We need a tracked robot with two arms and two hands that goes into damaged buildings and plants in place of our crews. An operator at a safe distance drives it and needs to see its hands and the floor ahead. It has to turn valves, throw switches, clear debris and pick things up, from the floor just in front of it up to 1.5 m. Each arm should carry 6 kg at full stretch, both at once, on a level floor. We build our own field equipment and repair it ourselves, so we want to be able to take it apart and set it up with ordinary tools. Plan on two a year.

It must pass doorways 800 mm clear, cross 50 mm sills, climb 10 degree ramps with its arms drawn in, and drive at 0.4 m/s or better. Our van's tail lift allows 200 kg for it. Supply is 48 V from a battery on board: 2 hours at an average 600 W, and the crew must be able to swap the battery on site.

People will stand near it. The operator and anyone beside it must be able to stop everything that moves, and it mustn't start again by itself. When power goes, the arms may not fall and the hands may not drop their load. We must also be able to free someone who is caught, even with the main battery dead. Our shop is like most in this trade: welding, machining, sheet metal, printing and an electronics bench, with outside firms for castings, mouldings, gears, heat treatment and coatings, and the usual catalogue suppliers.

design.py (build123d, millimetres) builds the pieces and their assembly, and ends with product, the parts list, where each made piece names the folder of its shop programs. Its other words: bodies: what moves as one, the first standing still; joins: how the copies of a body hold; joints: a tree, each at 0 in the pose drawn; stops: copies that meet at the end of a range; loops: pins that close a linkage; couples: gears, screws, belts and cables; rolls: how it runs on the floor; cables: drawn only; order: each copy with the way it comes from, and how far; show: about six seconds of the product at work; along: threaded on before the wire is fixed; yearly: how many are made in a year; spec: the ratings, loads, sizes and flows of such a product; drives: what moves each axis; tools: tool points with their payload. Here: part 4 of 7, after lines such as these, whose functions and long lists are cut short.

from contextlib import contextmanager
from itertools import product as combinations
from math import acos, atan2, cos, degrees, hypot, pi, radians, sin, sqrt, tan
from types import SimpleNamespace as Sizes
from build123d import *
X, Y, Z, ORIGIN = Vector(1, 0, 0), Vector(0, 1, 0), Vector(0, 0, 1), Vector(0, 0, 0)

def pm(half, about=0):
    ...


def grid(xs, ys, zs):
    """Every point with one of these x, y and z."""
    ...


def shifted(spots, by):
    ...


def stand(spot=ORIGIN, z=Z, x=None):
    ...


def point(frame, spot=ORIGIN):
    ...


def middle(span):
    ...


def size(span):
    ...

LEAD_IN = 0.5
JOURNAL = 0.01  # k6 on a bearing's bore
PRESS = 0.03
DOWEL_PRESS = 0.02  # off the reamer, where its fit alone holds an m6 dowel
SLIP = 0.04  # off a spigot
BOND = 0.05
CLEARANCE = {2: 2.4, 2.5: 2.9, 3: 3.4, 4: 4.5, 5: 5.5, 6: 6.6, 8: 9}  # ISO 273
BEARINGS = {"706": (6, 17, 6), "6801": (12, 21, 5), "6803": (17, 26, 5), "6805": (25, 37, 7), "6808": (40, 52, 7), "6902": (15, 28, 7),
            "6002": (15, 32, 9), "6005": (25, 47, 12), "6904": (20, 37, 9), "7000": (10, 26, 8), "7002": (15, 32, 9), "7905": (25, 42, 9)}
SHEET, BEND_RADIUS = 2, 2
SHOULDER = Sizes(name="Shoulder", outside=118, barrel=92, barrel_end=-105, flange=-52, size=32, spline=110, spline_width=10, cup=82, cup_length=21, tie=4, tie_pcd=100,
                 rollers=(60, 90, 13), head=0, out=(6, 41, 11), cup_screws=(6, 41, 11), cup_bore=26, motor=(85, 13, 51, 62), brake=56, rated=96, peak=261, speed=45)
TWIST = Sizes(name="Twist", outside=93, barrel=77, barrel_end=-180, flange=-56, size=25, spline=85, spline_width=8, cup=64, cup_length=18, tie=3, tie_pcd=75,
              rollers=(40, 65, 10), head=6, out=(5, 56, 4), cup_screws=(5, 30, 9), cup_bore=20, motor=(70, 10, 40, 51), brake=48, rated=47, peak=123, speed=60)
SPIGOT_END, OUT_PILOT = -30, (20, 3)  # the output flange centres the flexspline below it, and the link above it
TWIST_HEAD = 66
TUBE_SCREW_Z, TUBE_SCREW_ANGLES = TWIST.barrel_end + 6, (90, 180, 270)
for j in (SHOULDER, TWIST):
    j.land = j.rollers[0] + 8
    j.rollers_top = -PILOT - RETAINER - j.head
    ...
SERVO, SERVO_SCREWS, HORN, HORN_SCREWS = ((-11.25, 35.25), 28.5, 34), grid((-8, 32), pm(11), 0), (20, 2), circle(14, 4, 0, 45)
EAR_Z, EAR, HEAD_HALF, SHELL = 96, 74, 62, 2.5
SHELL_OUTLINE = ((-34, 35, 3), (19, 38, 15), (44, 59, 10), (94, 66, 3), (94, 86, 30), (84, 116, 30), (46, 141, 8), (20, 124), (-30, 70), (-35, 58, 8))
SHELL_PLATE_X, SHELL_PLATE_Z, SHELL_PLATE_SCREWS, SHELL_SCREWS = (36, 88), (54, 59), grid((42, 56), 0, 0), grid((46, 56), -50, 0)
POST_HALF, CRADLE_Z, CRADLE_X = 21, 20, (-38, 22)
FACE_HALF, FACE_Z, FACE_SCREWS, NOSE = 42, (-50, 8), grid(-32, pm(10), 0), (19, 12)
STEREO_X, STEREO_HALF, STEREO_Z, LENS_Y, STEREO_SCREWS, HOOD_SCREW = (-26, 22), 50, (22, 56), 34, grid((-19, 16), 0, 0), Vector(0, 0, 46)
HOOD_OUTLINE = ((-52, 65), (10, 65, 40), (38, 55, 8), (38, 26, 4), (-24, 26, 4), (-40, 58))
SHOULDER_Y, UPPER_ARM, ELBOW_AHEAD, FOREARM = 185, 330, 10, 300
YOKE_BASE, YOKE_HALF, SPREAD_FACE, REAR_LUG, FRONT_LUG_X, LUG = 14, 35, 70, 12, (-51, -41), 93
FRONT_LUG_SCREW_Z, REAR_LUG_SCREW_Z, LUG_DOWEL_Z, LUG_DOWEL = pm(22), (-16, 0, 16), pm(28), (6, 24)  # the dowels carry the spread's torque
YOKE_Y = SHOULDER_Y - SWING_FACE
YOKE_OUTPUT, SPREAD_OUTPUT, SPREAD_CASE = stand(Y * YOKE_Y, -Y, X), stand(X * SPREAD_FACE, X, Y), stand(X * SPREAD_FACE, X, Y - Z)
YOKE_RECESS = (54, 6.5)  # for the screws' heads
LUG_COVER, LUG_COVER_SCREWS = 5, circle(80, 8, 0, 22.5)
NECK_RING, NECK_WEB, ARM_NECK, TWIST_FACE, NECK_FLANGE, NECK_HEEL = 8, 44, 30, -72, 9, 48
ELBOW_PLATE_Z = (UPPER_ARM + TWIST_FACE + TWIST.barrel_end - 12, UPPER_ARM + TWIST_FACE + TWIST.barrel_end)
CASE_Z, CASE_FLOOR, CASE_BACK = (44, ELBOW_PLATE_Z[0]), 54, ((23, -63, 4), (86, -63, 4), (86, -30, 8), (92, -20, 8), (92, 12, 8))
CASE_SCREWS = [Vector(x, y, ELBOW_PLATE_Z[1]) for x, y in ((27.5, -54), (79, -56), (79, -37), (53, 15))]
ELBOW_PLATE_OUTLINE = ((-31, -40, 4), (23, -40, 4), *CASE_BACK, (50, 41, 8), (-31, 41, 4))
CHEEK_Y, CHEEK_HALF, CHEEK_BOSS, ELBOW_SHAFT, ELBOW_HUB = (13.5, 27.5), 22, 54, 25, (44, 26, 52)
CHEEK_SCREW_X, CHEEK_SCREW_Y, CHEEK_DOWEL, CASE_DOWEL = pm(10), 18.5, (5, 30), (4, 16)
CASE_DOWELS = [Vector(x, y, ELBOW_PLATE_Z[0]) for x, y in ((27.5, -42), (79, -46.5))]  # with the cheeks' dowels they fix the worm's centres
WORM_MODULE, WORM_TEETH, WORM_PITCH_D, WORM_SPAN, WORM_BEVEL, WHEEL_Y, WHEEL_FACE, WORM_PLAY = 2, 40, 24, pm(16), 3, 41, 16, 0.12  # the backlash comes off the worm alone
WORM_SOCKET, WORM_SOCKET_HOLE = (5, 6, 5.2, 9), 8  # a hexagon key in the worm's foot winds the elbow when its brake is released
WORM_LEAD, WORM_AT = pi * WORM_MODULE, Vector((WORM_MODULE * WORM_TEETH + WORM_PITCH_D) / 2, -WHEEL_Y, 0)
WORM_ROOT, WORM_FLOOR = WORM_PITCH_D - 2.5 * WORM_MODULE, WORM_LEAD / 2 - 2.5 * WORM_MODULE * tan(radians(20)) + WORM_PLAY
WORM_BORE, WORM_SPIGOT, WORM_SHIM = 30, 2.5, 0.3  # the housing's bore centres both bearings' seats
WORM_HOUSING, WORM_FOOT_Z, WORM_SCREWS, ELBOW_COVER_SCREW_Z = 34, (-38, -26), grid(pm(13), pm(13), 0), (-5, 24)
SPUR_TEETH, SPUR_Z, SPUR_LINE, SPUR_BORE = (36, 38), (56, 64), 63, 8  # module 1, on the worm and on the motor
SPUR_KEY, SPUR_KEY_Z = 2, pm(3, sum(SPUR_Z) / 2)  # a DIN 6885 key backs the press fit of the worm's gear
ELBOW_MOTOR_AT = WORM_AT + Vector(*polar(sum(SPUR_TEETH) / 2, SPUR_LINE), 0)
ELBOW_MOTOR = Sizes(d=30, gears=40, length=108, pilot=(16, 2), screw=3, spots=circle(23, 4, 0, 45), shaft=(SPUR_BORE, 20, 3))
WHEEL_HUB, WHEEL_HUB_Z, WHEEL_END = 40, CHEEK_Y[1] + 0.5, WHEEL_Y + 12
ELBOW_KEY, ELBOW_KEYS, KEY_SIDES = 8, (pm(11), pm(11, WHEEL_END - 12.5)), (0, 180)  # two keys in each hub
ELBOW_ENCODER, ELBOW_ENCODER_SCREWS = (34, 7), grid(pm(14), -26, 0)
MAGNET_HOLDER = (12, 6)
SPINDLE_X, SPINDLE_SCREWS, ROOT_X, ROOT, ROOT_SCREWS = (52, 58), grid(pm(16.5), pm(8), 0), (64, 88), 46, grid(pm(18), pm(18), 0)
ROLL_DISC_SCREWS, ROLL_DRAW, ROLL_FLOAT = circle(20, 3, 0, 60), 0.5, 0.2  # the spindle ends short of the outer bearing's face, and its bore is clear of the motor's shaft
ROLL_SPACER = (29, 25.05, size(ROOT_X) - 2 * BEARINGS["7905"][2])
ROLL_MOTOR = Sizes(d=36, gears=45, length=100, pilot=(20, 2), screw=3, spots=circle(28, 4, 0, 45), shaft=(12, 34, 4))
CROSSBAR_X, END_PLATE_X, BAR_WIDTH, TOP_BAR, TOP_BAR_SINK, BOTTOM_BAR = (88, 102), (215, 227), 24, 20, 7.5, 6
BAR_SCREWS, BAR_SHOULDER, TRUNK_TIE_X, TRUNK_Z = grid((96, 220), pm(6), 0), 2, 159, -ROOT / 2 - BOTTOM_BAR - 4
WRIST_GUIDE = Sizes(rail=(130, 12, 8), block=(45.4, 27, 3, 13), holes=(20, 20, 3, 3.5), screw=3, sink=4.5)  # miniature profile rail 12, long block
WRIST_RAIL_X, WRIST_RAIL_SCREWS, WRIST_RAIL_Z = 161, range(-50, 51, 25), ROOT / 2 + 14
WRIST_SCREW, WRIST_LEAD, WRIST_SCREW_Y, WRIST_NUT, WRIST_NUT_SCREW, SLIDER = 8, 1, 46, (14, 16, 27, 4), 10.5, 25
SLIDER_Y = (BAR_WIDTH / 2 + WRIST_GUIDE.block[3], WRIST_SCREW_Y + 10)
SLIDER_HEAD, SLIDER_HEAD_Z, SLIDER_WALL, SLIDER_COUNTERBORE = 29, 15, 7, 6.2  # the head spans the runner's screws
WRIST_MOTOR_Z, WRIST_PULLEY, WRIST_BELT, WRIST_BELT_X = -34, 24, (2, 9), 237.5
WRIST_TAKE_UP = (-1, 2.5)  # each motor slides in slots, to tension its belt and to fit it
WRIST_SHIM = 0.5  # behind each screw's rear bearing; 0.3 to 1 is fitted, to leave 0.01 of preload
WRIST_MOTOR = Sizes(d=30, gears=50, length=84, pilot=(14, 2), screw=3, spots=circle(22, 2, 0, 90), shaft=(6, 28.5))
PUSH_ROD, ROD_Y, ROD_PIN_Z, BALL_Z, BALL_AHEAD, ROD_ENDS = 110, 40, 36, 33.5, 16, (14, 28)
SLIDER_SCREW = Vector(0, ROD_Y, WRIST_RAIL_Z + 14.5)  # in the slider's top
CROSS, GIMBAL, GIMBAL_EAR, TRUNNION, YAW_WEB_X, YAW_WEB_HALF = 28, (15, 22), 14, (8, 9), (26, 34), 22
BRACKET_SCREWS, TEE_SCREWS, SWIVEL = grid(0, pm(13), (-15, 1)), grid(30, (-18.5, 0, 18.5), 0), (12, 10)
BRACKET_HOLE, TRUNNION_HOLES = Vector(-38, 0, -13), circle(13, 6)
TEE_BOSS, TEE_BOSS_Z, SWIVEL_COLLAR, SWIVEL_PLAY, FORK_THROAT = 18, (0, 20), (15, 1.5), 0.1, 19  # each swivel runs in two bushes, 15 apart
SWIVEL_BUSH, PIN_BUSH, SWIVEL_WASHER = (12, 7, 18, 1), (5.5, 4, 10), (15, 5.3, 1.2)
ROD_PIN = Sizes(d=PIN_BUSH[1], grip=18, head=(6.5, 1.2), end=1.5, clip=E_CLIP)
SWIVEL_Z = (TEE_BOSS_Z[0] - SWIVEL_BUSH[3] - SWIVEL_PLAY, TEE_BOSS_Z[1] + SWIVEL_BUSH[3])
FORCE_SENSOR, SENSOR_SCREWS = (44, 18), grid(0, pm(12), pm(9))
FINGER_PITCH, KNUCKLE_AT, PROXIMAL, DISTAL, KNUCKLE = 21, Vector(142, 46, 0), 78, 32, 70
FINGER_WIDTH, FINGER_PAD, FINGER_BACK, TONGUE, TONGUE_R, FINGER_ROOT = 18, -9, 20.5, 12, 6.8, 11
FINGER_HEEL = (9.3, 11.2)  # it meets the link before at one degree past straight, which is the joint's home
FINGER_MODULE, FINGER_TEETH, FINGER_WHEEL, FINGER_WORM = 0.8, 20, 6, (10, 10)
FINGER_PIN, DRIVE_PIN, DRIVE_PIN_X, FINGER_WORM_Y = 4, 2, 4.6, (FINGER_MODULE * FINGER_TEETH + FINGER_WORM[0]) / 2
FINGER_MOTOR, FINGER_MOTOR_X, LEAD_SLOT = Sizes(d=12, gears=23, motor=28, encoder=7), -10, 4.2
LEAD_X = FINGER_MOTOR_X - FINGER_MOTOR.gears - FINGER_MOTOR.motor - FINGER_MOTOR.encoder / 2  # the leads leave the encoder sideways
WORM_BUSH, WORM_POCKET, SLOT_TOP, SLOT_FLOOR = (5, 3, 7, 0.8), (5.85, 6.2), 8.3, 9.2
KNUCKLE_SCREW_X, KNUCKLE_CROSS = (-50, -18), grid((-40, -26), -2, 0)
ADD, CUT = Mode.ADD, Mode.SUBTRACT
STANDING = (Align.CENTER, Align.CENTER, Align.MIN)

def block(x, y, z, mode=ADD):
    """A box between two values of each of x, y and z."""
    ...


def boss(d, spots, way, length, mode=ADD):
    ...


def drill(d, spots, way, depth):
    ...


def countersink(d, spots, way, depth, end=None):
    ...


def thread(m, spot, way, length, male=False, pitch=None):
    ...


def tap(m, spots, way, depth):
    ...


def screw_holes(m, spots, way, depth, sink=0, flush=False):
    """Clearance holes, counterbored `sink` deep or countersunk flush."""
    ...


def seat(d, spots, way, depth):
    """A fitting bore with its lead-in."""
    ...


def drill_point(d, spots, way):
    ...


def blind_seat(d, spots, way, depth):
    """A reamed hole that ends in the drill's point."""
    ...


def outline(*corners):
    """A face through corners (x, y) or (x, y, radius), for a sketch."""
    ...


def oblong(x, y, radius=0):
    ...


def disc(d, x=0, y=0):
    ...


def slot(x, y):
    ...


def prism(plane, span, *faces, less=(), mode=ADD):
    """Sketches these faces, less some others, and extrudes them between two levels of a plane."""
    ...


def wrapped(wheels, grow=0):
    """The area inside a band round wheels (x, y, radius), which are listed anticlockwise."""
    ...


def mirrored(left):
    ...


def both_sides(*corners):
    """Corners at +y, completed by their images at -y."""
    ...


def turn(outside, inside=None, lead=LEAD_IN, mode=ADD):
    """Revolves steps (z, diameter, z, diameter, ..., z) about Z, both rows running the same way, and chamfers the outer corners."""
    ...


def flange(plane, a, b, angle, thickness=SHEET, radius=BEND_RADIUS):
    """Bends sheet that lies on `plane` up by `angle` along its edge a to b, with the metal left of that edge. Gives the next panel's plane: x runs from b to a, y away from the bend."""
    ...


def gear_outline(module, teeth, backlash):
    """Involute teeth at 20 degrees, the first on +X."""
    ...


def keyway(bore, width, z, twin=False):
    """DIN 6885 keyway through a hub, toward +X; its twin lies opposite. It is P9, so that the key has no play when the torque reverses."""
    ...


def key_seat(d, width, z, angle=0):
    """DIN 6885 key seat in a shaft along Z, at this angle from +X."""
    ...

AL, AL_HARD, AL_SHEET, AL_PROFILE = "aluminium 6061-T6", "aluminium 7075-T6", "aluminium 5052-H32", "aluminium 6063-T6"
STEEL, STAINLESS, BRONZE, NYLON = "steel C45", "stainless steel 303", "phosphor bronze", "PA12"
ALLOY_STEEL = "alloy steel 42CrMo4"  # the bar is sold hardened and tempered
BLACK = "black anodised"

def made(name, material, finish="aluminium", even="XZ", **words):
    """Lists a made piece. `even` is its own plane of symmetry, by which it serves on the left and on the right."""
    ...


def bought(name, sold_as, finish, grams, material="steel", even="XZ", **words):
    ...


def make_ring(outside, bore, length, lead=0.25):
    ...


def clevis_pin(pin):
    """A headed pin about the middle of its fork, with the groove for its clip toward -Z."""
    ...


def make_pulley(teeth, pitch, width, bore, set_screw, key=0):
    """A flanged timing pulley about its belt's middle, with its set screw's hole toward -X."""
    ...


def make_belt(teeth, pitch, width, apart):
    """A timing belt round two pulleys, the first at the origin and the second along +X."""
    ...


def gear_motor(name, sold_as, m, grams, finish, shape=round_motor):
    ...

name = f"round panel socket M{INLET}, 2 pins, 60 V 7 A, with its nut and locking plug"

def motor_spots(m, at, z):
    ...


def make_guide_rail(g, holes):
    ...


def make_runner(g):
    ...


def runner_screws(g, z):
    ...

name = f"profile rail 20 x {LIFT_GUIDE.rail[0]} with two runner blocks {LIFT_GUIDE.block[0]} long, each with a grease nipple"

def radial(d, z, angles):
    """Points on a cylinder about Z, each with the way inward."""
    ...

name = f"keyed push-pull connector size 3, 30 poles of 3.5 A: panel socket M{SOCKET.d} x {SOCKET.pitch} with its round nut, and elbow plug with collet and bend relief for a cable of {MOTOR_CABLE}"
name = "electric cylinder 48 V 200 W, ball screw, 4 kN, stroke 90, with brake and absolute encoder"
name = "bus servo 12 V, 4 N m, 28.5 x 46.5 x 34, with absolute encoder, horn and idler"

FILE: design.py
@made("Shell plate", AL, BLACK)
def make_shell_plate():
    under = Z * SHELL_PLATE_Z[0]
    with BuildPart() as part:
        prism(Plane.XY, SHELL_PLATE_Z, oblong(SHELL_PLATE_X, pm(HEAD_HALF - SHELL - 1), 4), less=[slot((66, 80), pm(20))])
        screw_holes(3, shifted(SHELL_PLATE_SCREWS, under), Z, size(SHELL_PLATE_Z))
        tap(3, [Vector(p.X, y, under.Z) for p in SHELL_SCREWS for y in pm(p.Y)], Z, size(SHELL_PLATE_Z))
    return part.part


@made("Camera cradle", AL_SHEET)
def make_camera_cradle():
    top, half, leg = Plane((0, 0, CRADLE_Z + SHEET), X, -Z), SERVO[2] / 2 + HORN[1] + SHEET, 13
    edge = half - SHEET - BEND_RADIUS
    with BuildPart() as part:
        prism(top, (0, SHEET), outline(*both_sides((CRADLE_X[0], edge - 3, 2), (-leg, edge - 3), (-leg, edge), (leg, edge), (leg, edge - 3), (CRADLE_X[1], edge - 3, 2))))
        flange(top, (-leg, -edge), (leg, -edge), 90)
        flange(top, (leg, edge), (-leg, edge), 90)
        for y in (-half, half - SHEET):
            prism(Plane.XZ, (-y, -y - SHEET), outline((-leg, CRADLE_Z - BEND_RADIUS), (-leg, -leg, leg), (leg, -leg, leg), (leg, CRADLE_Z - BEND_RADIUS)))
            screw_holes(2.5, [Vector(p.X, y, p.Y) for p in HORN_SCREWS], Y, SHEET)
        screw_holes(3, shifted(STEREO_SCREWS + FACE_SCREWS, Z * CRADLE_Z), Z, SHEET)
    return part.part


@bought("Stereo camera", f"stereo camera, base {2 * LENS_Y}, two fisheye lenses, USB, 5 V 4 W", "black plastic", 190, "aluminium")
def make_stereo_camera():
    lenses = grid(STEREO_X[0], pm(LENS_Y), middle(STEREO_Z))
    with BuildPart() as part:
        block(STEREO_X, pm(STEREO_HALF), STEREO_Z)
        boss(24, lenses, -X, 10)
        boss(29, shifted(lenses, -X * 10), -X, 8)
        drill(23, shifted(lenses, -X * 18), X, 1.5)
        with Locations(*shifted(lenses, -X * 12)):
            Sphere(9)
        tap(3, shifted(STEREO_SCREWS, Z * STEREO_Z[0]), Z, 6)
        for end in (-1, 1):
            tap(3, [HOOD_SCREW + (x, end * STEREO_HALF, 0) for x in pm(12)], -Y * end, 6)
    return part.part


@made("Hood", NYLON, "black paint")
def make_hood():
    half = STEREO_HALF + 2
    with BuildPart() as part:
        prism(Plane.XZ, pm(half), outline(*HOOD_OUTLINE))
        fillet([e for e in part.edges() if abs(e.center().Y) > half - 0.1 and e.bounding_box().min.Z > 40 and e.center().X > -40], 1.5)
        prism(Plane.XZ, pm(STEREO_HALF), outline((-60, 62.5), (10, 62.5, 38), (35.5, 53.2, 5.5), (35.5, 10), (-60, 10)), mode=CUT)
        screw_holes(3, [HOOD_SCREW + (x, -half, 0) for x in pm(12)], Y, 2 * half)
    return part.part


@made("Face", NYLON, "#f1ece0 paint")
def make_face_cover():
    (low, high), (nose, tip) = FACE_Z, NOSE
    with BuildPart() as part:
        prism(Plane.XZ, pm(FACE_HALF), outline((-42, high, 2), (-42, -12, 2), (-38.5, -18, 2), (-38.5, low + 6, 3), (-30, low, 3), (-10, low), (-10, high)))
        with BuildSketch(Plane.YZ.offset(-38)):
            add(oblong(pm(nose + 3), (low + 2, high - 0.5), 2))
        with BuildSketch(Plane.YZ.offset(-42 - tip)):
            add(oblong(pm(nose - 3), (low + 12, high - 7), 2))
        loft()
        block((-36.3, 0), pm(FACE_HALF - 2), (low, high - 2), CUT)
        block((-50, -36), pm(nose - 5), (low + 14, high - 9), CUT)
        block((-22, 0), pm(FACE_HALF - 2), (low, high), CUT)
        prism(Plane.XY, (high, CRADLE_Z), oblong(pm(5, FACE_SCREWS[0].X), pm(16), 4))
        screw_holes(3, shifted(FACE_SCREWS, Z * CRADLE_Z), -Z, CRADLE_Z - high + 2)
    return part.part


@made("Left head shell", NYLON, "#f1ece0 paint")
def make_left_head_shell():
    rise, foot = 7, SHELL_PLATE_Z[1]
    ball = ((EAR / 2 - 2) ** 2 + rise ** 2) / (2 * rise)
    with BuildPart() as part:
        prism(Plane.XZ, (0.2, HEAD_HALF), outline(*SHELL_OUTLINE))
        fillet(part.edges().group_by(Axis.Y)[0], 2)
        prism(Plane.XZ, (0, HEAD_HALF - SHELL), outline((-60, 20), (91.5, 20), (91.5, 86, 28), (82, 114.5, 28), (62, 127.6), (62, 160), (-60, 160)), mode=CUT)
        with BuildSketch(Plane.XY.offset(EAR_Z)) as ear:
            with BuildLine():
                Polyline((0, -HEAD_HALF - 2 - rise), (0, SHELL - HEAD_HALF), (EAR / 2, SHELL - HEAD_HALF), (EAR / 2, -HEAD_HALF), (EAR / 2 - 2, -HEAD_HALF - 2))
                RadiusArc((EAR / 2 - 2, -HEAD_HALF - 2), (0, -HEAD_HALF - 2 - rise), ball)
            make_face()
        revolve(ear.sketch, Axis((0, 0, EAR_Z), Y))
        block((41, 61), (1 - HEAD_HALF, -44), (foot, foot + 4))
        screw_holes(3, shifted(SHELL_SCREWS, Z * foot), Z, 4)
    return part.part


@made("Right head shell", NYLON, "#f1ece0 paint")
def make_right_head_shell():
    return mirrored(make_left_head_shell())


# ======================================================================== Shoulder yoke
@made("Yoke base", AL_HARD, even="XY")
def make_yoke_base():
    x, y = (FRONT_LUG_X[1], SPREAD_FACE), YOKE_Y - YOKE_BASE
    with BuildPart() as part:
        block(x, (y, YOKE_Y), pm(YOKE_HALF))
        drill(YOKE_RECESS[0], Y * y, Y, YOKE_RECESS[1])
        screw_holes(6, [Vector(p.X, y, p.Y) for p in SHOULDER.out_spots], Y, YOKE_BASE)
        seat(OUT_PILOT[0], Y * YOKE_Y, -Y, YOKE_BASE)
        for end, way, levels in zip(x, (X, -X), (FRONT_LUG_SCREW_Z, REAR_LUG_SCREW_Z)):
            tap(6, grid(end, YOKE_Y - YOKE_BASE / 2, levels), way, 17)
        blind_seat(LUG_DOWEL[0], grid(SPREAD_FACE, YOKE_Y - YOKE_BASE / 2, LUG_DOWEL_Z), -X, LUG_DOWEL[1] - REAR_LUG + 1.5)
    return part.part


def lug(x, d):
    prism(Plane.YZ, x, disc(d), outline((0, -YOKE_HALF), (YOKE_Y, -YOKE_HALF, 3), (YOKE_Y, YOKE_HALF, 3), (0, YOKE_HALF)))


@made("Rear lug", AL_HARD, even="XY")
def make_rear_lug():
    with BuildPart() as part:
        lug((SPREAD_FACE, SPREAD_FACE + REAR_LUG), 2 * YOKE_HALF + 14)
        screw_holes(6, [point(SPREAD_OUTPUT, p) for p in SHOULDER.out_spots] + grid(SPREAD_FACE, YOKE_Y - YOKE_BASE / 2, REAR_LUG_SCREW_Z), X, REAR_LUG)
        seat(OUT_PILOT[0], X * SPREAD_FACE, X, REAR_LUG)
        seat(LUG_DOWEL[0], grid(SPREAD_FACE + REAR_LUG, YOKE_Y - YOKE_BASE / 2, LUG_DOWEL_Z), -X, REAR_LUG)
    return part.part


@made("Front lug", AL_HARD, even="XY")
def make_front_lug():
    (_, outside, width), face, thick = BEARINGS["6803"], X * FRONT_LUG_X[0], size(FRONT_LUG_X)
    with BuildPart() as part:
        lug(FRONT_LUG_X, LUG)
        seat(outside, face, X, width)
        drill(outside - 3, face, X, thick)
        tap(4, [face + (0, p.X, p.Y) for p in LUG_COVER_SCREWS], X, thick)
        screw_holes(6, grid(face.X, YOKE_Y - YOKE_BASE / 2, FRONT_LUG_SCREW_Z), X, thick)
    return part.part


@made("Lug cover", AL)
def make_lug_cover():
    with BuildPart() as part:
        turn((0, LUG, LUG_COVER), (0, BEARINGS["6803"][1] - 3, 2, 30, LUG_COVER))
        screw_holes(4, LUG_COVER_SCREWS, Z, LUG_COVER)
    return part.part


@made("Arm neck", AL_HARD)
def make_arm_neck():
    """Its heel bears on the gear housing, and takes the arm's moment off the ring."""
    back, top = SPREAD_FACE + SHOULDER.flange, TWIST_FACE + NECK_FLANGE
    foot_half = ARM_NECK / 2 + 6
    post = lambda half: ((foot_half, top - 1), (foot_half, top), (half, top, foot_half - half), (half, 4 - SHOULDER.barrel / 2))
    with BuildPart() as part:
        prism(Plane.YZ, (back - NECK_RING, back), disc(SHOULDER.outside))
        block((back - NECK_RING, back), pm(NECK_WEB / 2), (top, -SHOULDER.barrel / 2))
        with BuildSketch(Plane.XY.offset(TWIST_FACE)) as foot:
            Circle(TWIST_HEAD / 2)
            add(oblong((0, NECK_HEEL), pm(foot_half)))
            fillet([v for v in foot.vertices() if 0 < v.X < TWIST_HEAD / 2], 5)
        extrude(amount=NECK_FLANGE)
        fillet([edge for edge in part.edges().filter_by(Axis.X) if abs(abs(edge.center().Y) - NECK_WEB / 2) < 0.01], 4)
        for x, half in (((-ARM_NECK / 2, back), ARM_NECK / 2), ((back, NECK_HEEL), ARM_NECK / 2 + 1.5)):
            prism(Plane.YZ, x, outline(*((way * y, *rest) for way in (1, -1) for y, *rest in post(half)[::way])))
        prism(Plane.YZ, (back, NECK_HEEL), disc(SHOULDER.outside + SLIP), oblong(pm(9.5), (top, -40), 4.2), mode=CUT)
        drill(SHOULDER.barrel + 0.2, X * back, -X, back + ARM_NECK / 2)
        tap(SHOULDER.tie, [point(SPREAD_CASE, p + Z * SHOULDER.flange) for p in SHOULDER.ties], -X, NECK_RING + 4)
        screw_holes(TWIST.out[0], shifted(TWIST.out_spots, Z * top), -Z, NECK_FLANGE)
        seat(OUT_PILOT[0], Z * TWIST_FACE, Z, OUT_PILOT[1] + 1)
    return part.part


# ======================================================================== Elbow
@made("Left elbow plate", AL_HARD)
def make_left_elbow_plate():
    (low, high), thick, axis = ELBOW_PLATE_Z, size(ELBOW_PLATE_Z), X * ELBOW_AHEAD
    with BuildPart() as part:
        prism(Plane.XY, ELBOW_PLATE_Z, outline(*ELBOW_PLATE_OUTLINE))
        block((-35, -CHEEK_HALF), pm(45), (low, high - 3), CUT)  # room for the folded forearm
        boss(TWIST.motor[0], axis + Z * high, Z, thick)
        screw_holes(5, grid(CHEEK_SCREW_X, pm(CHEEK_SCREW_Y), high + thick), -Z, 2 * thick, 14)
        screw_holes(5, CASE_SCREWS, -Z, thick)
        seat(CHEEK_DOWEL[0], grid(0, pm(middle(CHEEK_Y)), low), Z, 2 * thick)
        seat(CASE_DOWEL[0], CASE_DOWELS, Z, thick)
        for spot, way in radial(TWIST.motor[0], high + TUBE_SCREW_Z - TWIST.barrel_end, TUBE_SCREW_ANGLES):
            tap(4, axis + spot, way, 9)
    return part.part


@made("Right elbow plate", AL_HARD)
def make_right_elbow_plate():
    return mirrored(make_left_elbow_plate())


@made("Left gear case", AL_HARD)
def make_left_gear_case():
    """It hangs under the elbow plate, which is its lid, and carries the motor and the worm."""
    (low, high), deck, (_, outside, width) = CASE_Z, CASE_FLOOR - CASE_Z[0], BEARINGS["7000"]
    with BuildPart() as part:
        prism(Plane.XY, CASE_Z, outline((23, -26, 4), *CASE_BACK, (78, 21, 8), (44, 21, 4), (44, -14, 8)))
        prism(Plane.XY, (CASE_FLOOR, high), oblong(pm(20, WORM_AT.X), pm(20, WORM_AT.Y), 8), disc(SPUR_TEETH[1] + 4, ELBOW_MOTOR_AT.X, ELBOW_MOTOR_AT.Y), mode=CUT)
        boss(WORM_BORE - SLIP / 2, WORM_AT + Z * low, -Z, WORM_SPIGOT)
        seat(outside, WORM_AT + Z * (low - WORM_SPIGOT), Z, width + WORM_SPIGOT)
        drill(outside - 6, WORM_AT + Z * low, Z, deck)
        screw_holes(4, shifted(WORM_SCREWS, WORM_AT + Z * CASE_FLOOR), -Z, deck, 4.4)
        seat(ELBOW_MOTOR.pilot[0], ELBOW_MOTOR_AT + Z * low, Z, deck)
        screw_holes(3, motor_spots(ELBOW_MOTOR, ELBOW_MOTOR_AT, CASE_FLOOR), -Z, deck, flush=True)
        tap(5, shifted(CASE_SCREWS, -Z * size(ELBOW_PLATE_Z)), -Z, 12)
        seat(CASE_DOWEL[0], CASE_DOWELS, -Z, CASE_DOWEL[1] / 2 + 1)
    return part.part


@made("Right gear case", AL_HARD)
def make_right_gear_case():
    return mirrored(make_left_gear_case())


@made("Elbow cheek", AL_HARD, even="YZ")
def make_elbow_cheek():
    (_, outside, width), face, top = BEARINGS["6005"], -Y * CHEEK_Y[0], ELBOW_PLATE_Z[0]
    with BuildPart() as part:
        with BuildSketch(Plane.XZ.offset(CHEEK_Y[0])) as eye:
            Circle(CHEEK_BOSS / 2)
            add(oblong(pm(CHEEK_HALF), (0, top)))
            fillet([v for v in eye.vertices() if 1 < v.Y < CHEEK_BOSS / 2], 10)
        extrude(amount=size(CHEEK_Y))
        seat(outside, face, -Y, width)
        drill(outside - 4, face, -Y, size(CHEEK_Y))
        tap(5, grid(CHEEK_SCREW_X, -CHEEK_SCREW_Y, top), -Z, 14)
        blind_seat(CHEEK_DOWEL[0], (0, -middle(CHEEK_Y), top), -Z, 11.5)
        tap(2.5, [Vector(p.X, -CHEEK_Y[1], -p.Y) for p in ELBOW_ENCODER_SCREWS], Y, 9)
    return part.part


@made("Elbow hub", AL_HARD, even="XY")
def make_elbow_hub():
    d, wide, tail = ELBOW_HUB
    with BuildPart() as part:
        prism(Plane.XY, pm(wide / 2), outline(*both_sides((-d / 2, d / 2, d / 2), (tail, d / 2))))
        boss(ELBOW_SHAFT + 6, -Z * CHEEK_Y[0], Z, 2 * CHEEK_Y[0])
        seat(ELBOW_SHAFT, Z * CHEEK_Y[0], -Z, 2 * CHEEK_Y[0])
        keyway(ELBOW_SHAFT, ELBOW_KEY, pm(CHEEK_Y[0]), twin=True)
        tap(4, [Vector(tail, p.X, p.Y) for p in SPINDLE_SCREWS], -X, 12)
        seat(16, X * tail, -X, 5)
        drill_point(16, X * (tail - 5), -X)
    return part.part


@made("Elbow shaft", ALLOY_STEEL, "steel")
def make_elbow_shaft():
    """The screw in its end draws wheel, spacer, inner rings and hub against its head."""
    ring, slim = CHEEK_Y[0] + BEARINGS["6005"][2], ELBOW_SHAFT - SLIP / 2
    with BuildPart() as part:
        turn((-CHEEK_Y[1], ELBOW_SHAFT + 6, -ring, ELBOW_SHAFT + JOURNAL, -CHEEK_Y[0], slim, CHEEK_Y[0], ELBOW_SHAFT + JOURNAL, ring, slim, WHEEL_END - 0.2))
        for span, angle in combinations(ELBOW_KEYS, KEY_SIDES):
            key_seat(ELBOW_SHAFT, ELBOW_KEY, span, angle)
        tap(6, Z * (WHEEL_END - 0.2), -Z, 16)
        seat(MAGNET_HOLDER[0], -Z * CHEEK_Y[1], Z, MAGNET_HOLDER[1])
    return part.part


@made("Magnet holder", AL)
def make_magnet_holder():
    """It keeps the encoder's magnet away from the shaft's steel, which would short its field."""
    d, length = MAGNET_HOLDER
    with BuildPart() as part:
        turn((length, d - BOND, 0), (length, 0, 2.5, 6 + BOND, 0), lead=0.3)
    return part.part


@made("Wheel spacer", STAINLESS, "stainless steel")
def make_wheel_spacer():
    foot = CHEEK_Y[0] + BEARINGS["6005"][2]
    with BuildPart() as part:
        turn((foot, ELBOW_SHAFT + 6, WHEEL_HUB_Z), (foot, ELBOW_SHAFT + 0.1, WHEEL_HUB_Z), lead=0.3)
    return part.part


def wheel_gap(z):
    """The gap between two of the wheel's teeth at this level: what the worm's thread sweeps as they roll together."""
    pitch, slope, advance = WORM_MODULE * WORM_TEETH / 2, tan(radians(20)), WORM_LEAD / (2 * pi)
    tip = sqrt((WORM_PITCH_D / 2 + 1.25 * WORM_MODULE) ** 2 - z ** 2)

    def flank(reach, hand):
        radius = hypot(reach, z)
        shift = hand * (WORM_LEAD / 4 - (radius - WORM_PITCH_D / 2) * slope) + advance * atan2(z, reach)
        meets = (WORM_PITCH_D / 2 - reach) / (-hand * slope * reach / radius - advance * z / radius ** 2)
        return Vector(WORM_AT.X - reach, meets, z).rotate(Axis.Z, degrees((shift - meets) / pitch))

    rows = [[flank(reach, hand) for reach in (tip, (tip + 9) / 2, 9)] for hand in (-1, 1)]
    flanks = [Edge.make_three_point_arc(*row) for row in (rows[0], rows[1][::-1])]
    floor = [(p - Z * z).normalized() * (WORM_AT.X - tip - 0.1) + Z * z for p in (rows[1][0], rows[0][0])]
    mouth = [p + X * 3 for p in (rows[0][-1], rows[1][-1])]
    return Face(Wire([flanks[0], *Wire.make_polygon([rows[0][-1], *mouth, rows[1][-1]], close=False).edges(), flanks[1], *Wire.make_polygon([rows[1][0], *floor, rows[0][0]], close=False).edges()]))


@bought("Worm wheel", f"throated worm wheel, module {WORM_MODULE}, {WORM_TEETH} teeth, for a right-hand single-start worm of {WORM_PITCH_D}, rim CuSn12Ni, bore {ELBOW_SHAFT} with two keyways", "bronze", 690, "bronze")
def make_worm_wheel():
    half, throat, rim = WHEEL_FACE / 2, WORM_PITCH_D / 2 - WORM_MODULE, WORM_MODULE * (WORM_TEETH + 3)
    ends = WHEEL_HUB_Z - WHEEL_Y, WHEEL_END - WHEEL_Y
    with BuildPart() as gap:
        loft([wheel_gap(k * (half + 0.5) / 2) for k in range(-2, 3)])
    with BuildPart() as part:
        turn((ends[0], WHEEL_HUB, -half, rim, half, WHEEL_HUB, ends[1]), (ends[0], ELBOW_SHAFT, ends[1]))
        Torus(WORM_AT.X, throat, mode=CUT)
        add([Rot(0, 0, 360 * (k + 0.5) / WORM_TEETH) * gap.part for k in range(WORM_TEETH)], mode=CUT)
        keyway(ELBOW_SHAFT, ELBOW_KEY, ends, twin=True)
    return part.part


@made("Worm", ALLOY_STEEL, "steel")
def make_worm():
    (journal, _, width), tip = BEARINGS["7000"], WORM_PITCH_D + 2 * WORM_MODULE
    depth = (tip - WORM_ROOT) / 2 + 0.3
    mouth = WORM_FLOOR / 2 + depth * tan(radians(20))
    section = Plane.XZ * outline((WORM_ROOT / 2, -WORM_FLOOR / 2), (WORM_ROOT / 2 + depth, -mouth), (WORM_ROOT / 2 + depth, mouth), (WORM_ROOT / 2, WORM_FLOOR / 2))
    groove = Solid.sweep(section, Wire([Edge.make_helix(WORM_LEAD, WORM_LEAD, WORM_PITCH_D / 2)]), is_frenet=True)
    with BuildPart() as part:
        turn((WORM_FOOT_Z[1] - width, journal + JOURNAL, WORM_FOOT_Z[1], journal + 4, WORM_SPAN[0], tip, WORM_SPAN[1], journal + 4, CASE_Z[0], journal + JOURNAL, SPUR_Z[0], SPUR_BORE + PRESS, SPUR_Z[1]))
        for end, way in zip(WORM_SPAN, (1, -1)):  # the thread runs out on a cone, and so leaves no feather edge
            with BuildSketch(Plane.XZ) as bevel:
                add(outline((WORM_ROOT / 2, end), (tip / 2, end), (tip / 2, end + way * WORM_BEVEL)))
            revolve(bevel.sketch, Axis.Z, mode=CUT)
        for k in range(-4, 4):
            add(Pos(0, 0, k * WORM_LEAD) * groove, mode=CUT)
        key_seat(SPUR_BORE, SPUR_KEY, SPUR_KEY_Z)
        drill(WORM_SOCKET[2], Z * (WORM_FOOT_Z[1] - width), Z, WORM_SOCKET[3])
        with BuildSketch(Plane.XY.offset(WORM_FOOT_Z[1] - width)):
            RegularPolygon(WORM_SOCKET[0] / 2, 6, major_radius=False)
        extrude(amount=WORM_SOCKET[1], mode=CUT)
    return part.part


@made("Worm housing", AL_HARD)
def make_worm_housing():
    half, (low, high) = WORM_HOUSING / 2, (WORM_FOOT_Z[1], CASE_Z[0])
    with BuildPart() as part:
        block(pm(half), pm(half), (low, high))
        seat(WORM_BORE, Z * high, -Z, high - low)
        seat(WORM_BORE, Z * low, Z, high - low)
        prism(Plane.YZ, (-half, -8), oblong(pm(WHEEL_FACE / 2 + 1), (low - 10, 28), 5), mode=CUT)
        tap(4, shifted(WORM_SCREWS, Z * high), -Z, 12)
        tap(4, shifted(WORM_SCREWS, Z * low), Z, 12)
        tap(3, grid(half, pm(13), ELBOW_COVER_SCREW_Z), -X, 8)
    return part.part


@made("Worm foot", AL_HARD)
def make_worm_foot():
    (_, outside, width), top = BEARINGS["7000"], Z * WORM_FOOT_Z[1]
    with BuildPart() as part:
        block(pm(WORM_HOUSING / 2), pm(WORM_HOUSING / 2), WORM_FOOT_Z)
        boss(WORM_BORE - SLIP / 2, top, Z, WORM_SPIGOT)
        seat(outside, top + Z * WORM_SPIGOT, -Z, WORM_SPIGOT + width + WORM_SHIM)
        drill(outside - 6, top, -Z, size(WORM_FOOT_Z))
        screw_holes(4, shifted(WORM_SCREWS, top), -Z, size(WORM_FOOT_Z))
    return part.part


bought("Worm shim", f"shim ring DIN 988 20 x 26 x {WORM_SHIM}, chosen to take the worm's end play", "steel", 0.5)(lambda: make_ring(25.9, 20, WORM_SHIM, 0))


def spur_gear(teeth, key):
    with BuildPart() as part:
        prism(Plane.XY, SPUR_Z, gear_outline(1, teeth, 0.1))
        seat(SPUR_BORE, Z * SPUR_Z[0], Z, size(SPUR_Z))
        keyway(SPUR_BORE, key, SPUR_Z)
    return part.part


@made("Worm spur gear", STEEL, "steel")
def make_worm_spur_gear():
    return spur_gear(SPUR_TEETH[0], SPUR_KEY)


@made("Motor spur gear", STEEL, "steel")
def make_motor_spur_gear():
    return spur_gear(SPUR_TEETH[1], ELBOW_MOTOR.shaft[2])


@made("Left elbow cover", NYLON, "#8d8d88 paint")
def make_left_elbow_cover():
    back, rim, wall = WORM_AT.X + WORM_HOUSING / 2, 30, 2.5

    def hump(face, top, edge, foot=rim):
        with BuildPart() as solid:
            prism(Plane.XZ, (foot, top), face)
            if edge:
                fillet(solid.edges().group_by(Axis.Y)[0], edge)
        return solid.part

    lobe = lambda w: outline((-54 + w, -54 + w, 54 - w), (22, -54 + w, 30), (36, -47 + w, 10), (back, -47 + w), (back, 54 - w), (-54 + w, 54 - w, 54 - w))
    outside = [hump(lobe(0), 55, 6), hump(disc(56), 63, 5), hump(oblong((31, back + wall), (-47, 46), 3), 61.5, 2.5), hump(oblong((20, 89), (41, 69), 4), 66, 3)]
    inside = [hump(lobe(wall), 55 - wall, 3.5, 0), hump(disc(48), 63 - wall, 2, 0), hump(oblong((33.5, back), (-44.5, 50)), 59, 0, 0), hump(oblong((22.5, 86.5), (43.5, 70)), 63.4, 0, 0)]
    with BuildPart() as part:
        add(outside)
        prism(Plane.XY, (WORM_FOOT_Z[1], CASE_Z[0]), disc(44, WORM_AT.X, WORM_AT.Y - 2), less=[oblong(pm(30, WORM_AT.X), (-60, 0))])  # the round back over the worm
        add(inside, mode=CUT)
        block((0, 23), (-44.5, 0), (ELBOW_PLATE_Z[0] - 0.5, 70), CUT)
        screw_holes(3, grid(back, WORM_AT.Y - 13, ELBOW_COVER_SCREW_Z), X, wall)
        drill(WORM_SOCKET_HOLE, WORM_AT + Z * WORM_FOOT_Z[0], -Z, 12)
    return part.part


@made("Right elbow cover", NYLON, "#8d8d88 paint")
def make_right_elbow_cover():
    return mirrored(make_left_elbow_cover())


@bought("Elbow encoder", "magnetic absolute encoder 34 with its mounting plate, 17 bit, 5 V", "black plastic", 20, "aluminium", "YZ")
def make_elbow_encoder():
    d, high = ELBOW_ENCODER
    with BuildPart() as part:
        turn((0, d - 4, high), (0, 20, 1, 0, high))
        prism(Plane.XY, (0, 2), wrapped([(0, 0, 24), *((p.X, p.Y, 4) for p in ELBOW_ENCODER_SCREWS)]), less=[disc(20)])
        screw_holes(2.5, ELBOW_ENCODER_SCREWS, Z, 2)
    return part.part


gear_motor("Elbow motor", "brushless gear motor 30, 48 V 200 W, planetary 43 to 1, 4 N m, with brake and encoder", ELBOW_MOTOR, (480, 10), "black paint")


# ======================================================================== Forearm
def lengthwise(x):
    """A frame whose z runs along the forearm, and whose x points up."""
    return stand(X * x, X, Z)


def across_forearm(spots, x):
    return [point(lengthwise(x), spot) for spot in spots]


@made("Roll spindle", AL_HARD)
def make_roll_spindle():
    """The motor's shaft drives it by the key alone, and so takes none of the forearm's moment."""
    (bore, _, width), journal, ends = ROLL_MOTOR.shaft, BEARINGS["7905"][0], (SPINDLE_X[0] - 4, ROOT_X[1] - ROLL_DRAW)
    with BuildPart() as part:
        turn((ends[0], 16 - SLIP, SPINDLE_X[0], 46, SPINDLE_X[1], journal + 3, ROOT_X[0], journal + JOURNAL, ends[1]))
        drill(bore + ROLL_FLOAT, Z * ends[1], -Z, size(ends))
        countersink(bore + 1, Z * ends[1], -Z, LEAD_IN - ROLL_FLOAT / 2)
        keyway(bore, width, ends)
        screw_holes(4, shifted(SPINDLE_SCREWS, Z * SPINDLE_X[0]), Z, size(SPINDLE_X))
        tap(2.5, shifted(ROLL_DISC_SCREWS, Z * ends[1]), -Z, 8)
    return part.part


@made("Roll spacer", STEEL, "ground steel")
def make_roll_spacer():
    """It is ground to the measured width of the root's shoulder: clamped between the inner rings, it gives the matched pair its preload."""
    return make_ring(*ROLL_SPACER, lead=0)


@made("Roll disc", AL_HARD)
def make_roll_disc():
    with BuildPart() as part:
        prism(Plane.XY, (0, SHEET), disc(28.5), less=[disc(ROLL_MOTOR.shaft[0] + 1), oblong((0, 8), pm(2.5))])
        screw_holes(2.5, ROLL_DISC_SCREWS, Z, SHEET)
    return part.part


@made("Forearm root", AL_HARD)
def make_forearm_root():
    """Its two angular contact bearings stand back to back, against the forearm's moment."""
    _, outside, width = BEARINGS["7905"]
    with BuildPart() as part:
        prism(Plane.XY, ROOT_X, oblong(pm(ROOT / 2), pm(ROOT / 2), 4), less=[disc(outside - 4)])
        seat(outside, Z * ROOT_X[0], Z, width)
        seat(outside, Z * ROOT_X[1], -Z, width)
        tap(4, shifted(ROOT_SCREWS, Z * ROOT_X[1]), -Z, 12)
    return part.part


def frame_plate(x, inner, corners, shim=0):
    """A plate across the forearm, with the ball screws' bearings in its face `inner`."""
    (_, outside, width), way = BEARINGS["706"], X if inner == x[0] else -X
    prism(Plane.YZ, x, outline(*corners, *((-c[0], *c[1:]) for c in reversed(corners))))
    seat(outside, grid(inner, pm(WRIST_SCREW_Y), 0), way, width + shim)
    drill(outside - 3, grid(inner, pm(WRIST_SCREW_Y), 0), way, size(x))
    for end in (-1, 1):
        tap(5, [spot + Z * end * ROOT / 2 for spot in BAR_SCREWS if x[0] < spot.X < x[1]], -Z * end, 9.5)


@made("Crossbar", AL_HARD)
def make_crossbar():
    half, (back, front) = ROOT / 2, CROSSBAR_X
    with BuildPart() as part:
        frame_plate(CROSSBAR_X, front, ((half, -half, 3), (half, -11, 5), (57, -11, 4), (57, 11, 4), (half, 11, 5), (half, half, 3)), WRIST_SHIM)
        drill(36, X * back, X, 5)
        seat(ROLL_MOTOR.pilot[0], X * front, -X, front - back)
        screw_holes(3, across_forearm(ROLL_MOTOR.spots, back + 5), X, front - back - 5, flush=True)
        screw_holes(4, across_forearm(ROOT_SCREWS, back), X, front - back)
    return part.part


@made("End plate", AL_HARD)
def make_end_plate():
    half, (back, front), low = ROOT / 2, END_PLATE_X, WRIST_MOTOR_Z - 16
    with BuildPart() as part:
        frame_plate(END_PLATE_X, back, ((30, -half, 5), (30, low, 8), (62, low, 8), (62, 11, 6), (half, 11, 5), (half, half, 3)))
        take_up = lambda d, y: slot(pm(d / 2, y), (WRIST_MOTOR_Z + WRIST_TAKE_UP[0] - d / 2, WRIST_MOTOR_Z + WRIST_TAKE_UP[1] + d / 2))
        for y in pm(WRIST_SCREW_Y):
            prism(Plane.YZ, END_PLATE_X, take_up(WRIST_MOTOR.pilot[0] + 0.1, y), *(take_up(CLEARANCE[3], y + p.Y) for p in WRIST_MOTOR.spots), mode=CUT)
        screw_holes(4, shifted(BRACKET_SCREWS, X * back), X, front - back)
    return part.part

@made("Top bar", AL_HARD)
def make_top_bar():
    top = ROOT / 2 + TOP_BAR
    with BuildPart() as part:
        block((CROSSBAR_X[0], END_PLATE_X[1]), pm(BAR_WIDTH / 2), (ROOT / 2, top))
        block((CROSSBAR_X[1], END_PLATE_X[0]), pm(BAR_WIDTH / 2), (ROOT / 2 - BAR_SHOULDER, ROOT / 2))
        screw_holes(5, shifted(BAR_SCREWS, Z * top), -Z, TOP_BAR, TOP_BAR_SINK)
        tap(3, grid([WRIST_RAIL_X + x for x in WRIST_RAIL_SCREWS], -BAR_WIDTH / 2, WRIST_RAIL_Z), Y, BAR_WIDTH)
    return part.part


@made("Bottom bar", AL_HARD)
def make_bottom_bar():
    low = -ROOT / 2 - BOTTOM_BAR
    with BuildPart() as part:
        prism(Plane.XY, (low, -ROOT / 2), oblong((CROSSBAR_X[0], END_PLATE_X[1]), pm(BAR_WIDTH / 2), 2))
        block((CROSSBAR_X[1], END_PLATE_X[0]), pm(BAR_WIDTH / 2), (-ROOT / 2, BAR_SHOULDER - ROOT / 2))
        prism(Plane.XY, (low, 0), *(slot(pm(18, x), pm(4.5)) for x in (135, 183)), mode=CUT)
        screw_holes(5, shifted(BAR_SCREWS, Z * low), Z, BOTTOM_BAR)
    return part.part


@made("Slider", AL_HARD, even="YZ")
def make_slider():
    (inner, outer), face, top = SLIDER_Y, -X * SLIDER / 2, SLIDER_SCREW.Z
    with BuildPart() as part:
        prism(Plane.YZ, pm(SLIDER_HEAD / 2), outline((inner, WRIST_RAIL_Z - 13.5), (WRIST_SCREW_Y - 10, WRIST_RAIL_Z - 17, 5), (WRIST_SCREW_Y - 10, -15, 3), (outer, -15, 3), (outer, top, 2), (inner, top)))
        for end in (-1, 1):
            block((end * SLIDER / 2, end * SLIDER_HEAD / 2), SLIDER_Y, (-15, SLIDER_HEAD_Z), CUT)
        seat(WRIST_NUT[0], face + Y * WRIST_SCREW_Y, X, SLIDER)
        tap(3, grid(face.X, WRIST_SCREW_Y, pm(WRIST_NUT_SCREW)), X, SLIDER)
        tap(5, (-SLIDER_HEAD / 2, ROD_Y, BALL_Z), X, SLIDER_HEAD)
        tap(4, SLIDER_SCREW, -Z, 8.5)
        spots = [Vector(p.X, outer, WRIST_RAIL_Z + p.Y) for p in runner_screws(WRIST_GUIDE, 0)]
        screw_holes(3, spots, -Y, outer - inner)
        drill(SLIDER_COUNTERBORE, spots, -Y, outer - inner - SLIDER_WALL)
    return part.part


name = f"miniature ball screw {WRIST_SCREW} x {WRIST_LEAD} with flanged nut, ends machined"


@bought("Wrist screw", name, "ground steel", 48)
def make_wrist_screw():
    journal, _, width = BEARINGS["706"]
    with BuildPart() as part:
        turn((CROSSBAR_X[1] - width, journal, CROSSBAR_X[1], WRIST_SCREW, END_PLATE_X[0], journal, WRIST_BELT_X + 6), lead=0.3)
    return part.part


@bought("Wrist nut", name, "steel", 22)
def make_wrist_nut():
    d, length, rim, thick = WRIST_NUT
    with BuildPart() as part:
        prism(Plane.XY, (-thick, 0), slot(pm(rim / 2), pm(d / 2 + 2)))
        boss(d, ORIGIN, Z, length)
        drill(WRIST_SCREW + 0.1, Z * length, -Z, length + thick)
        screw_holes(3, grid(pm(WRIST_NUT_SCREW), 0, 0), -Z, thick)
    return part.part


name = "in-line ball joint M5, ball 10"


@bought("Ball socket", name, "steel", 28)
def make_ball_socket():
    with BuildPart() as part:
        turn((-BALL_AHEAD - 8, 5, -BALL_AHEAD, 13, 4 - BALL_AHEAD, 19, 3, 16, 7))
        Sphere(5.05, mode=CUT)
        Cone(3.2, 6.5, 7, align=STANDING, mode=CUT)
        thread(5, -Z * BALL_AHEAD, -Z, 8, male=True)
    return part.part


@bought("Ball stud", name, "steel", 7)
def make_ball_stud():
    with BuildPart() as part:
        Sphere(5)
        turn((0, 4, ROD_ENDS[0] - 3, 8, ROD_ENDS[0], 5, ROD_ENDS[0] + 8), lead=0.3)
        thread(5, Z * ROD_ENDS[0], Z, 8, male=True)
    return part.part


@made("Push rod", STAINLESS, "stainless steel")
def make_push_rod():
    ends = ROD_ENDS[0], PUSH_ROD - ROD_ENDS[1]
    with BuildPart() as part:
        turn((ends[0], 8, ends[1]), lead=0.3)
        tap(5, Z * ends[0], Z, 12)
        tap(5, Z * ends[1], -Z, 12)
    return part.part


@bought("Rod fork", "fork end with M5 stud, for a pin of 4, gap 12", "steel", 22)
def make_rod_fork():
    with BuildPart() as part:
        prism(Plane.YZ, pm(ROD_PIN.grip / 2), outline((-5, -ROD_ENDS[1] + 5), (5, -ROD_ENDS[1] + 5), (5, 5, 5), (-5, 5, 5)), less=[disc(ROD_PIN.d)])
        block(pm(SWIVEL[0] / 2 + 0.2), pm(6), (-FORK_THROAT, 6), CUT)
        turn((-ROD_ENDS[1] - 8, 5, -ROD_ENDS[1], 9, 5 - ROD_ENDS[1]), lead=0.3)
        thread(5, -Z * ROD_ENDS[1], -Z, 8, male=True)
    return part.part


@made("Rod pin", ALLOY_STEEL, "steel")
def make_rod_pin():
    return clevis_pin(ROD_PIN)


name = "miniature profile rail 12 x 130 with its long runner block, static moments 36 N m"
bought("Wrist rail", name, "ground steel", 85)(lambda: make_guide_rail(WRIST_GUIDE, WRIST_RAIL_SCREWS))
bought("Wrist runner", name, "steel", 54)(lambda: make_runner(WRIST_GUIDE))
bought("Wrist shim", f"shim rings DIN 988 11 x 17, {WRIST_SHIM} in all, chosen to preload the screw's bearings", "steel", 0.5)(lambda: make_ring(16.9, 11, WRIST_SHIM, 0))
bought("Wrist pulley", f"timing pulley GT2, {WRIST_PULLEY} teeth, for a belt of 9, bore 6, tapped for a set screw", "aluminium", 5, "aluminium")(lambda: make_pulley(WRIST_PULLEY, *WRIST_BELT, 6, 3))
bought("Wrist belt", "timing belt GT2 116 x 9", "black rubber", 2, "rubber")(lambda: make_belt((WRIST_PULLEY,) * 2, *WRIST_BELT, -WRIST_MOTOR_Z))
gear_motor("Roll motor", "brushless gear motor 36, 48 V 60 W, planetary 200 to 1, 12 N m, with brake and absolute encoder", ROLL_MOTOR, (470, 30), "aluminium")
gear_motor("Wrist motor", "brushless motor 30, 48 V 60 W, 0.09 N m, with brake and absolute encoder", WRIST_MOTOR, (260, 6), "black paint")


@bought("Cable tie", "cable tie 4.8 x 200, nylon, 220 N", "black plastic", 1, "PA6", flexible=True)
def make_cable_tie():
    """Round the bottom bar and the hand's three trunks."""
    top, low, thick = BAR_SHOULDER - ROOT / 2, TRUNK_Z - 4, 1.2
    with BuildPart() as part:
        prism(Plane.YZ, pm(2.4), oblong(pm(BAR_WIDTH / 2 + thick), (low - thick, top + thick), thick), less=[oblong(pm(BAR_WIDTH / 2), (low, top))])
    return part.part


# ======================================================================== Wrist
def gimbal_seat(way):
    _, outside, width = BEARINGS["6801"]
    seat(outside, way * GIMBAL[1], -way, width)
    drill(outside - 3, way * GIMBAL[1], -way, size(GIMBAL))


@made("Wrist bracket", AL_HARD)
def make_wrist_bracket():
    back, r = END_PLATE_X[1] - FOREARM, GIMBAL_EAR
    with BuildPart() as part:
        with BuildSketch(Plane.XZ) as neck:
            add(outline((back, 7), (back, -21), (-23, -21, 12), (-2, 0), (-8, 5), (-28, -5, 20), (-50, -5, 10), (-60, 7, 3)))
            Circle(r)
            fillet([v for v in neck.vertices() if abs(hypot(v.X, v.Y) - r) < 0.01 and v.X < 0], 5)
        extrude(amount=GIMBAL[1], both=True)
        prism(Plane.XY, (-50, 30), oblong((-54, 40), pm(GIMBAL[0]), 6.5), mode=CUT)
        gimbal_seat(Y)
        gimbal_seat(-Y)
        tap(4, shifted(BRACKET_SCREWS, X * back), X, 9)
        screw_holes(4, BRACKET_HOLE + Y * GIMBAL[1], -Y, 2 * GIMBAL[1])
    return part.part


@made("Wrist cross", AL_HARD)
def make_wrist_cross():
    with BuildPart() as part:
        prism(Plane.YZ, pm(10), oblong(pm(CROSS / 2), pm(CROSS / 2), 4))
        for way in (Y, -Y, Z, -Z):
            seat(TRUNNION[0], way * CROSS / 2, -way, CROSS)
    return part.part


@made("Trunnion", STAINLESS, "stainless steel")
def make_trunnion():
    journal, _, width = BEARINGS["6801"]
    with BuildPart() as part:
        turn((CROSS / 2 - TRUNNION[1], TRUNNION[0] + PRESS, CROSS / 2, journal - SLIP, GIMBAL[1] - width, journal + JOURNAL, GIMBAL[1], 14.5, GIMBAL[1] + 0.3, 18, GIMBAL[1] + 2.5), lead=0.3)
        tap(4, Z * (GIMBAL[1] + 2.5), -Z, 8)  # for the puller
        drill(2.2, shifted(TRUNNION_HOLES, Z * (GIMBAL[1] + 2.5)), -Z, 1.2)
    return part.part


def gimbal_arm():
    return outline(*both_sides((-GIMBAL_EAR, GIMBAL_EAR, GIMBAL_EAR), (18, GIMBAL_EAR, 9), (YAW_WEB_X[0], YAW_WEB_HALF), (YAW_WEB_X[1], YAW_WEB_HALF)))


@made("Yaw block", AL_HARD)
def make_yaw_block():
    with BuildPart() as part:
        prism(Plane.XY, (-GIMBAL[1], -GIMBAL[0]), gimbal_arm())
        block(YAW_WEB_X, pm(YAW_WEB_HALF), pm(GIMBAL[0]))
        gimbal_seat(-Z)
        screw_holes(4, shifted(SENSOR_SCREWS, X * YAW_WEB_X[0]), X, size(YAW_WEB_X), flush=True)
        tap(3, shifted(TEE_SCREWS, Z * GIMBAL[0]), -Z, 8)
    return part.part


@made("Wrist tee", AL_HARD)
def make_wrist_tee():
    top, r = Z * GIMBAL[1], TEE_BOSS / 2
    with BuildPart() as part:
        prism(Plane.XY, GIMBAL, gimbal_arm(), slot(pm(r), pm(ROD_Y + r)))
        fillet([edge for edge in part.edges().filter_by(Axis.Z) if abs(abs(edge.center().X) - r) < 0.01 and abs(edge.center().Y) < GIMBAL_EAR + 1], 3)
        boss(TEE_BOSS, grid(0, pm(ROD_Y), TEE_BOSS_Z[0]), Z, GIMBAL[0] - TEE_BOSS_Z[0])
        for y in pm(ROD_Y):
            block(pm(r + 0.5), pm(r + 0.5, y), (TEE_BOSS_Z[1], top.Z), CUT)
        gimbal_seat(Z)
        for z, way in zip(TEE_BOSS_Z, (Z, -Z)):
            seat(SWIVEL_BUSH[0], grid(0, pm(ROD_Y), z), way, size(TEE_BOSS_Z))
        screw_holes(3, shifted(TEE_SCREWS, top), -Z, size(GIMBAL))
    return part.part


@made("Swivel", ALLOY_STEEL, "steel")
def make_swivel():
    """Its shank is solid where it bends: the retaining screw's thread lies at the far end."""
    (foot, shoulder), (collar, thick) = SWIVEL_Z, SWIVEL_COLLAR
    with BuildPart() as part:
        turn((foot, SWIVEL[1] - SLIP / 2, shoulder, collar, shoulder + thick, SWIVEL[0], ROD_PIN_Z + 6), lead=0.3)
        seat(PIN_BUSH[0], (SWIVEL[0] / 2, 0, ROD_PIN_Z), -X, SWIVEL[0])
        tap(5, Z * foot, Z, 10)
    return part.part


@bought("Swivel bush", "flanged composite bush 10 x 12 x 7, flange 18", "grey steel", 3)
def make_swivel_bush():
    d, length, rim, thick = SWIVEL_BUSH
    with BuildPart() as part:
        turn((thick - length, d + PRESS, 0, rim, thick), (thick - length, SWIVEL[1] + 0.02, thick), lead=0)
        chamfer(part.edges().filter_by(GeomType.CIRCLE).group_by(Axis.Z)[0].sort_by(SortBy.RADIUS)[-1], 0.3)
    return part.part


bought("Pin bush", "wrapped composite bush 4 x 5.5 x 10", "grey steel", 0.8)(lambda: make_ring(PIN_BUSH[0] + PRESS, PIN_BUSH[1] + SLIP, PIN_BUSH[2], 0.2))
bought("Swivel washer", "large washer ISO 7093 M5", "zinc steel", 1.5)(lambda: make_ring(*SWIVEL_WASHER, lead=0))


@bought("Force sensor", "six-axis force sensor 44 x 18, 500 N, 20 N m, 24 V 1 W", "aluminium", 110, "aluminium")
def make_force_sensor():
    d, length = FORCE_SENSOR
    with BuildPart() as part:
        turn((0, d, length / 2 - 1, d - 3, length / 2 + 1, d, length))
        for z, way in ((0, Z), (length, -Z)):
            tap(4, [Vector(p.Z, p.Y, z) for p in SENSOR_SCREWS], way, 7)
    return part.part


# ======================================================================== Hand
def finger_fork(x, root):
    """The end of a link that carries a joint at x: slot, pin hole, the worm's pocket with a bush in each wall, the motor's bore from `root`, and the open slot for its leads."""
    back, front = pm(-FINGER_PAD, x)
    prism(Plane.YZ, (back, front), oblong((FINGER_PAD - 3, SLOT_TOP), pm(TONGUE / 2 + 0.2), 2.1), mode=CUT)
    prism(Plane.XZ, (-FINGER_BACK, 0), oblong(pm(WORM_POCKET[0], x), pm(WORM_POCKET[1]), 1.6), mode=CUT)
    seat(FINGER_PIN - DOWEL_PRESS, (x, 0, FINGER_WIDTH / 2), -Z, FINGER_WIDTH)
    seat(WORM_BUSH[0], (front, FINGER_WORM_Y, 0), -X, front - back)
    drill(FINGER_MOTOR.d + 2 * BOND, (root, FINGER_WORM_Y, 0), X, back - root)
    prism(Plane.XZ, (-FINGER_BACK, -FINGER_WORM_Y), slot((root - LEAD_SLOT, x + LEAD_X + LEAD_SLOT / 2), pm(LEAD_SLOT / 2)), mode=CUT)


def fork_outline(x, *root):
    return outline(*root, (x - FINGER_PAD, FINGER_PAD, -FINGER_PAD), (x - FINGER_PAD, FINGER_BACK, 3))


def heel(top):
    return (FINGER_HEEL[0], top, 1), FINGER_HEEL, (FINGER_ROOT, FINGER_HEEL[1], 1.6)


def finger_tongue(inner_corner=(2, -TONGUE_R, 6)):
    """The root of a link: two leaves, with the worm wheel pinned between them."""
    prism(Plane.XY, pm(TONGUE / 2), outline((-TONGUE_R, TONGUE_R, TONGUE_R), (-TONGUE_R, -TONGUE_R, TONGUE_R), inner_corner, (FINGER_ROOT, FINGER_PAD), (FINGER_ROOT + 1, FINGER_PAD),
                                            (FINGER_ROOT + 1, -FINGER_PAD), (FINGER_ROOT, -FINGER_PAD), (FINGER_ROOT, TONGUE_R, 2.2)))
    block((-TONGUE_R, SLOT_FLOOR), pm(FINGER_PAD), pm(FINGER_WHEEL / 2 + 0.05), CUT)
    drill(FINGER_PIN + 0.05, Z * TONGUE / 2, -Z, TONGUE)
    seat(DRIVE_PIN, (DRIVE_PIN_X, 0, TONGUE / 2), -Z, TONGUE)


@made("Knuckle", AL_HARD, even="XY")
def make_knuckle():
    with BuildPart() as part:
        prism(Plane.XY, pm(FINGER_WIDTH / 2), fork_outline(0, (-KNUCKLE, FINGER_BACK), (-KNUCKLE, FINGER_PAD)))
        finger_fork(0, -KNUCKLE)
        tap(3, grid(KNUCKLE_SCREW_X, FINGER_PAD, 0), Y, 9)
        tap(3, shifted(KNUCKLE_CROSS, Z * FINGER_WIDTH / 2), -Z, FINGER_WIDTH)
    return part.part


@made("Finger link", AL_HARD, even="XY")
def make_finger_link():
    with BuildPart() as part:
        prism(Plane.XY, pm(FINGER_WIDTH / 2), fork_outline(PROXIMAL, *heel(FINGER_BACK), (FINGER_ROOT, FINGER_PAD)))
        finger_tongue()
        finger_fork(PROXIMAL, 0)
    return part.part


@made("Fingertip", AL_HARD, even="XY")
def make_fingertip():
    with BuildPart() as part:
        prism(Plane.XY, pm(FINGER_WIDTH / 2), outline((FINGER_ROOT, FINGER_PAD), (DISTAL, FINGER_PAD, 1), (DISTAL, -2, 3), (20, 12, 12), *heel(15.5)))
        finger_tongue()
    return part.part
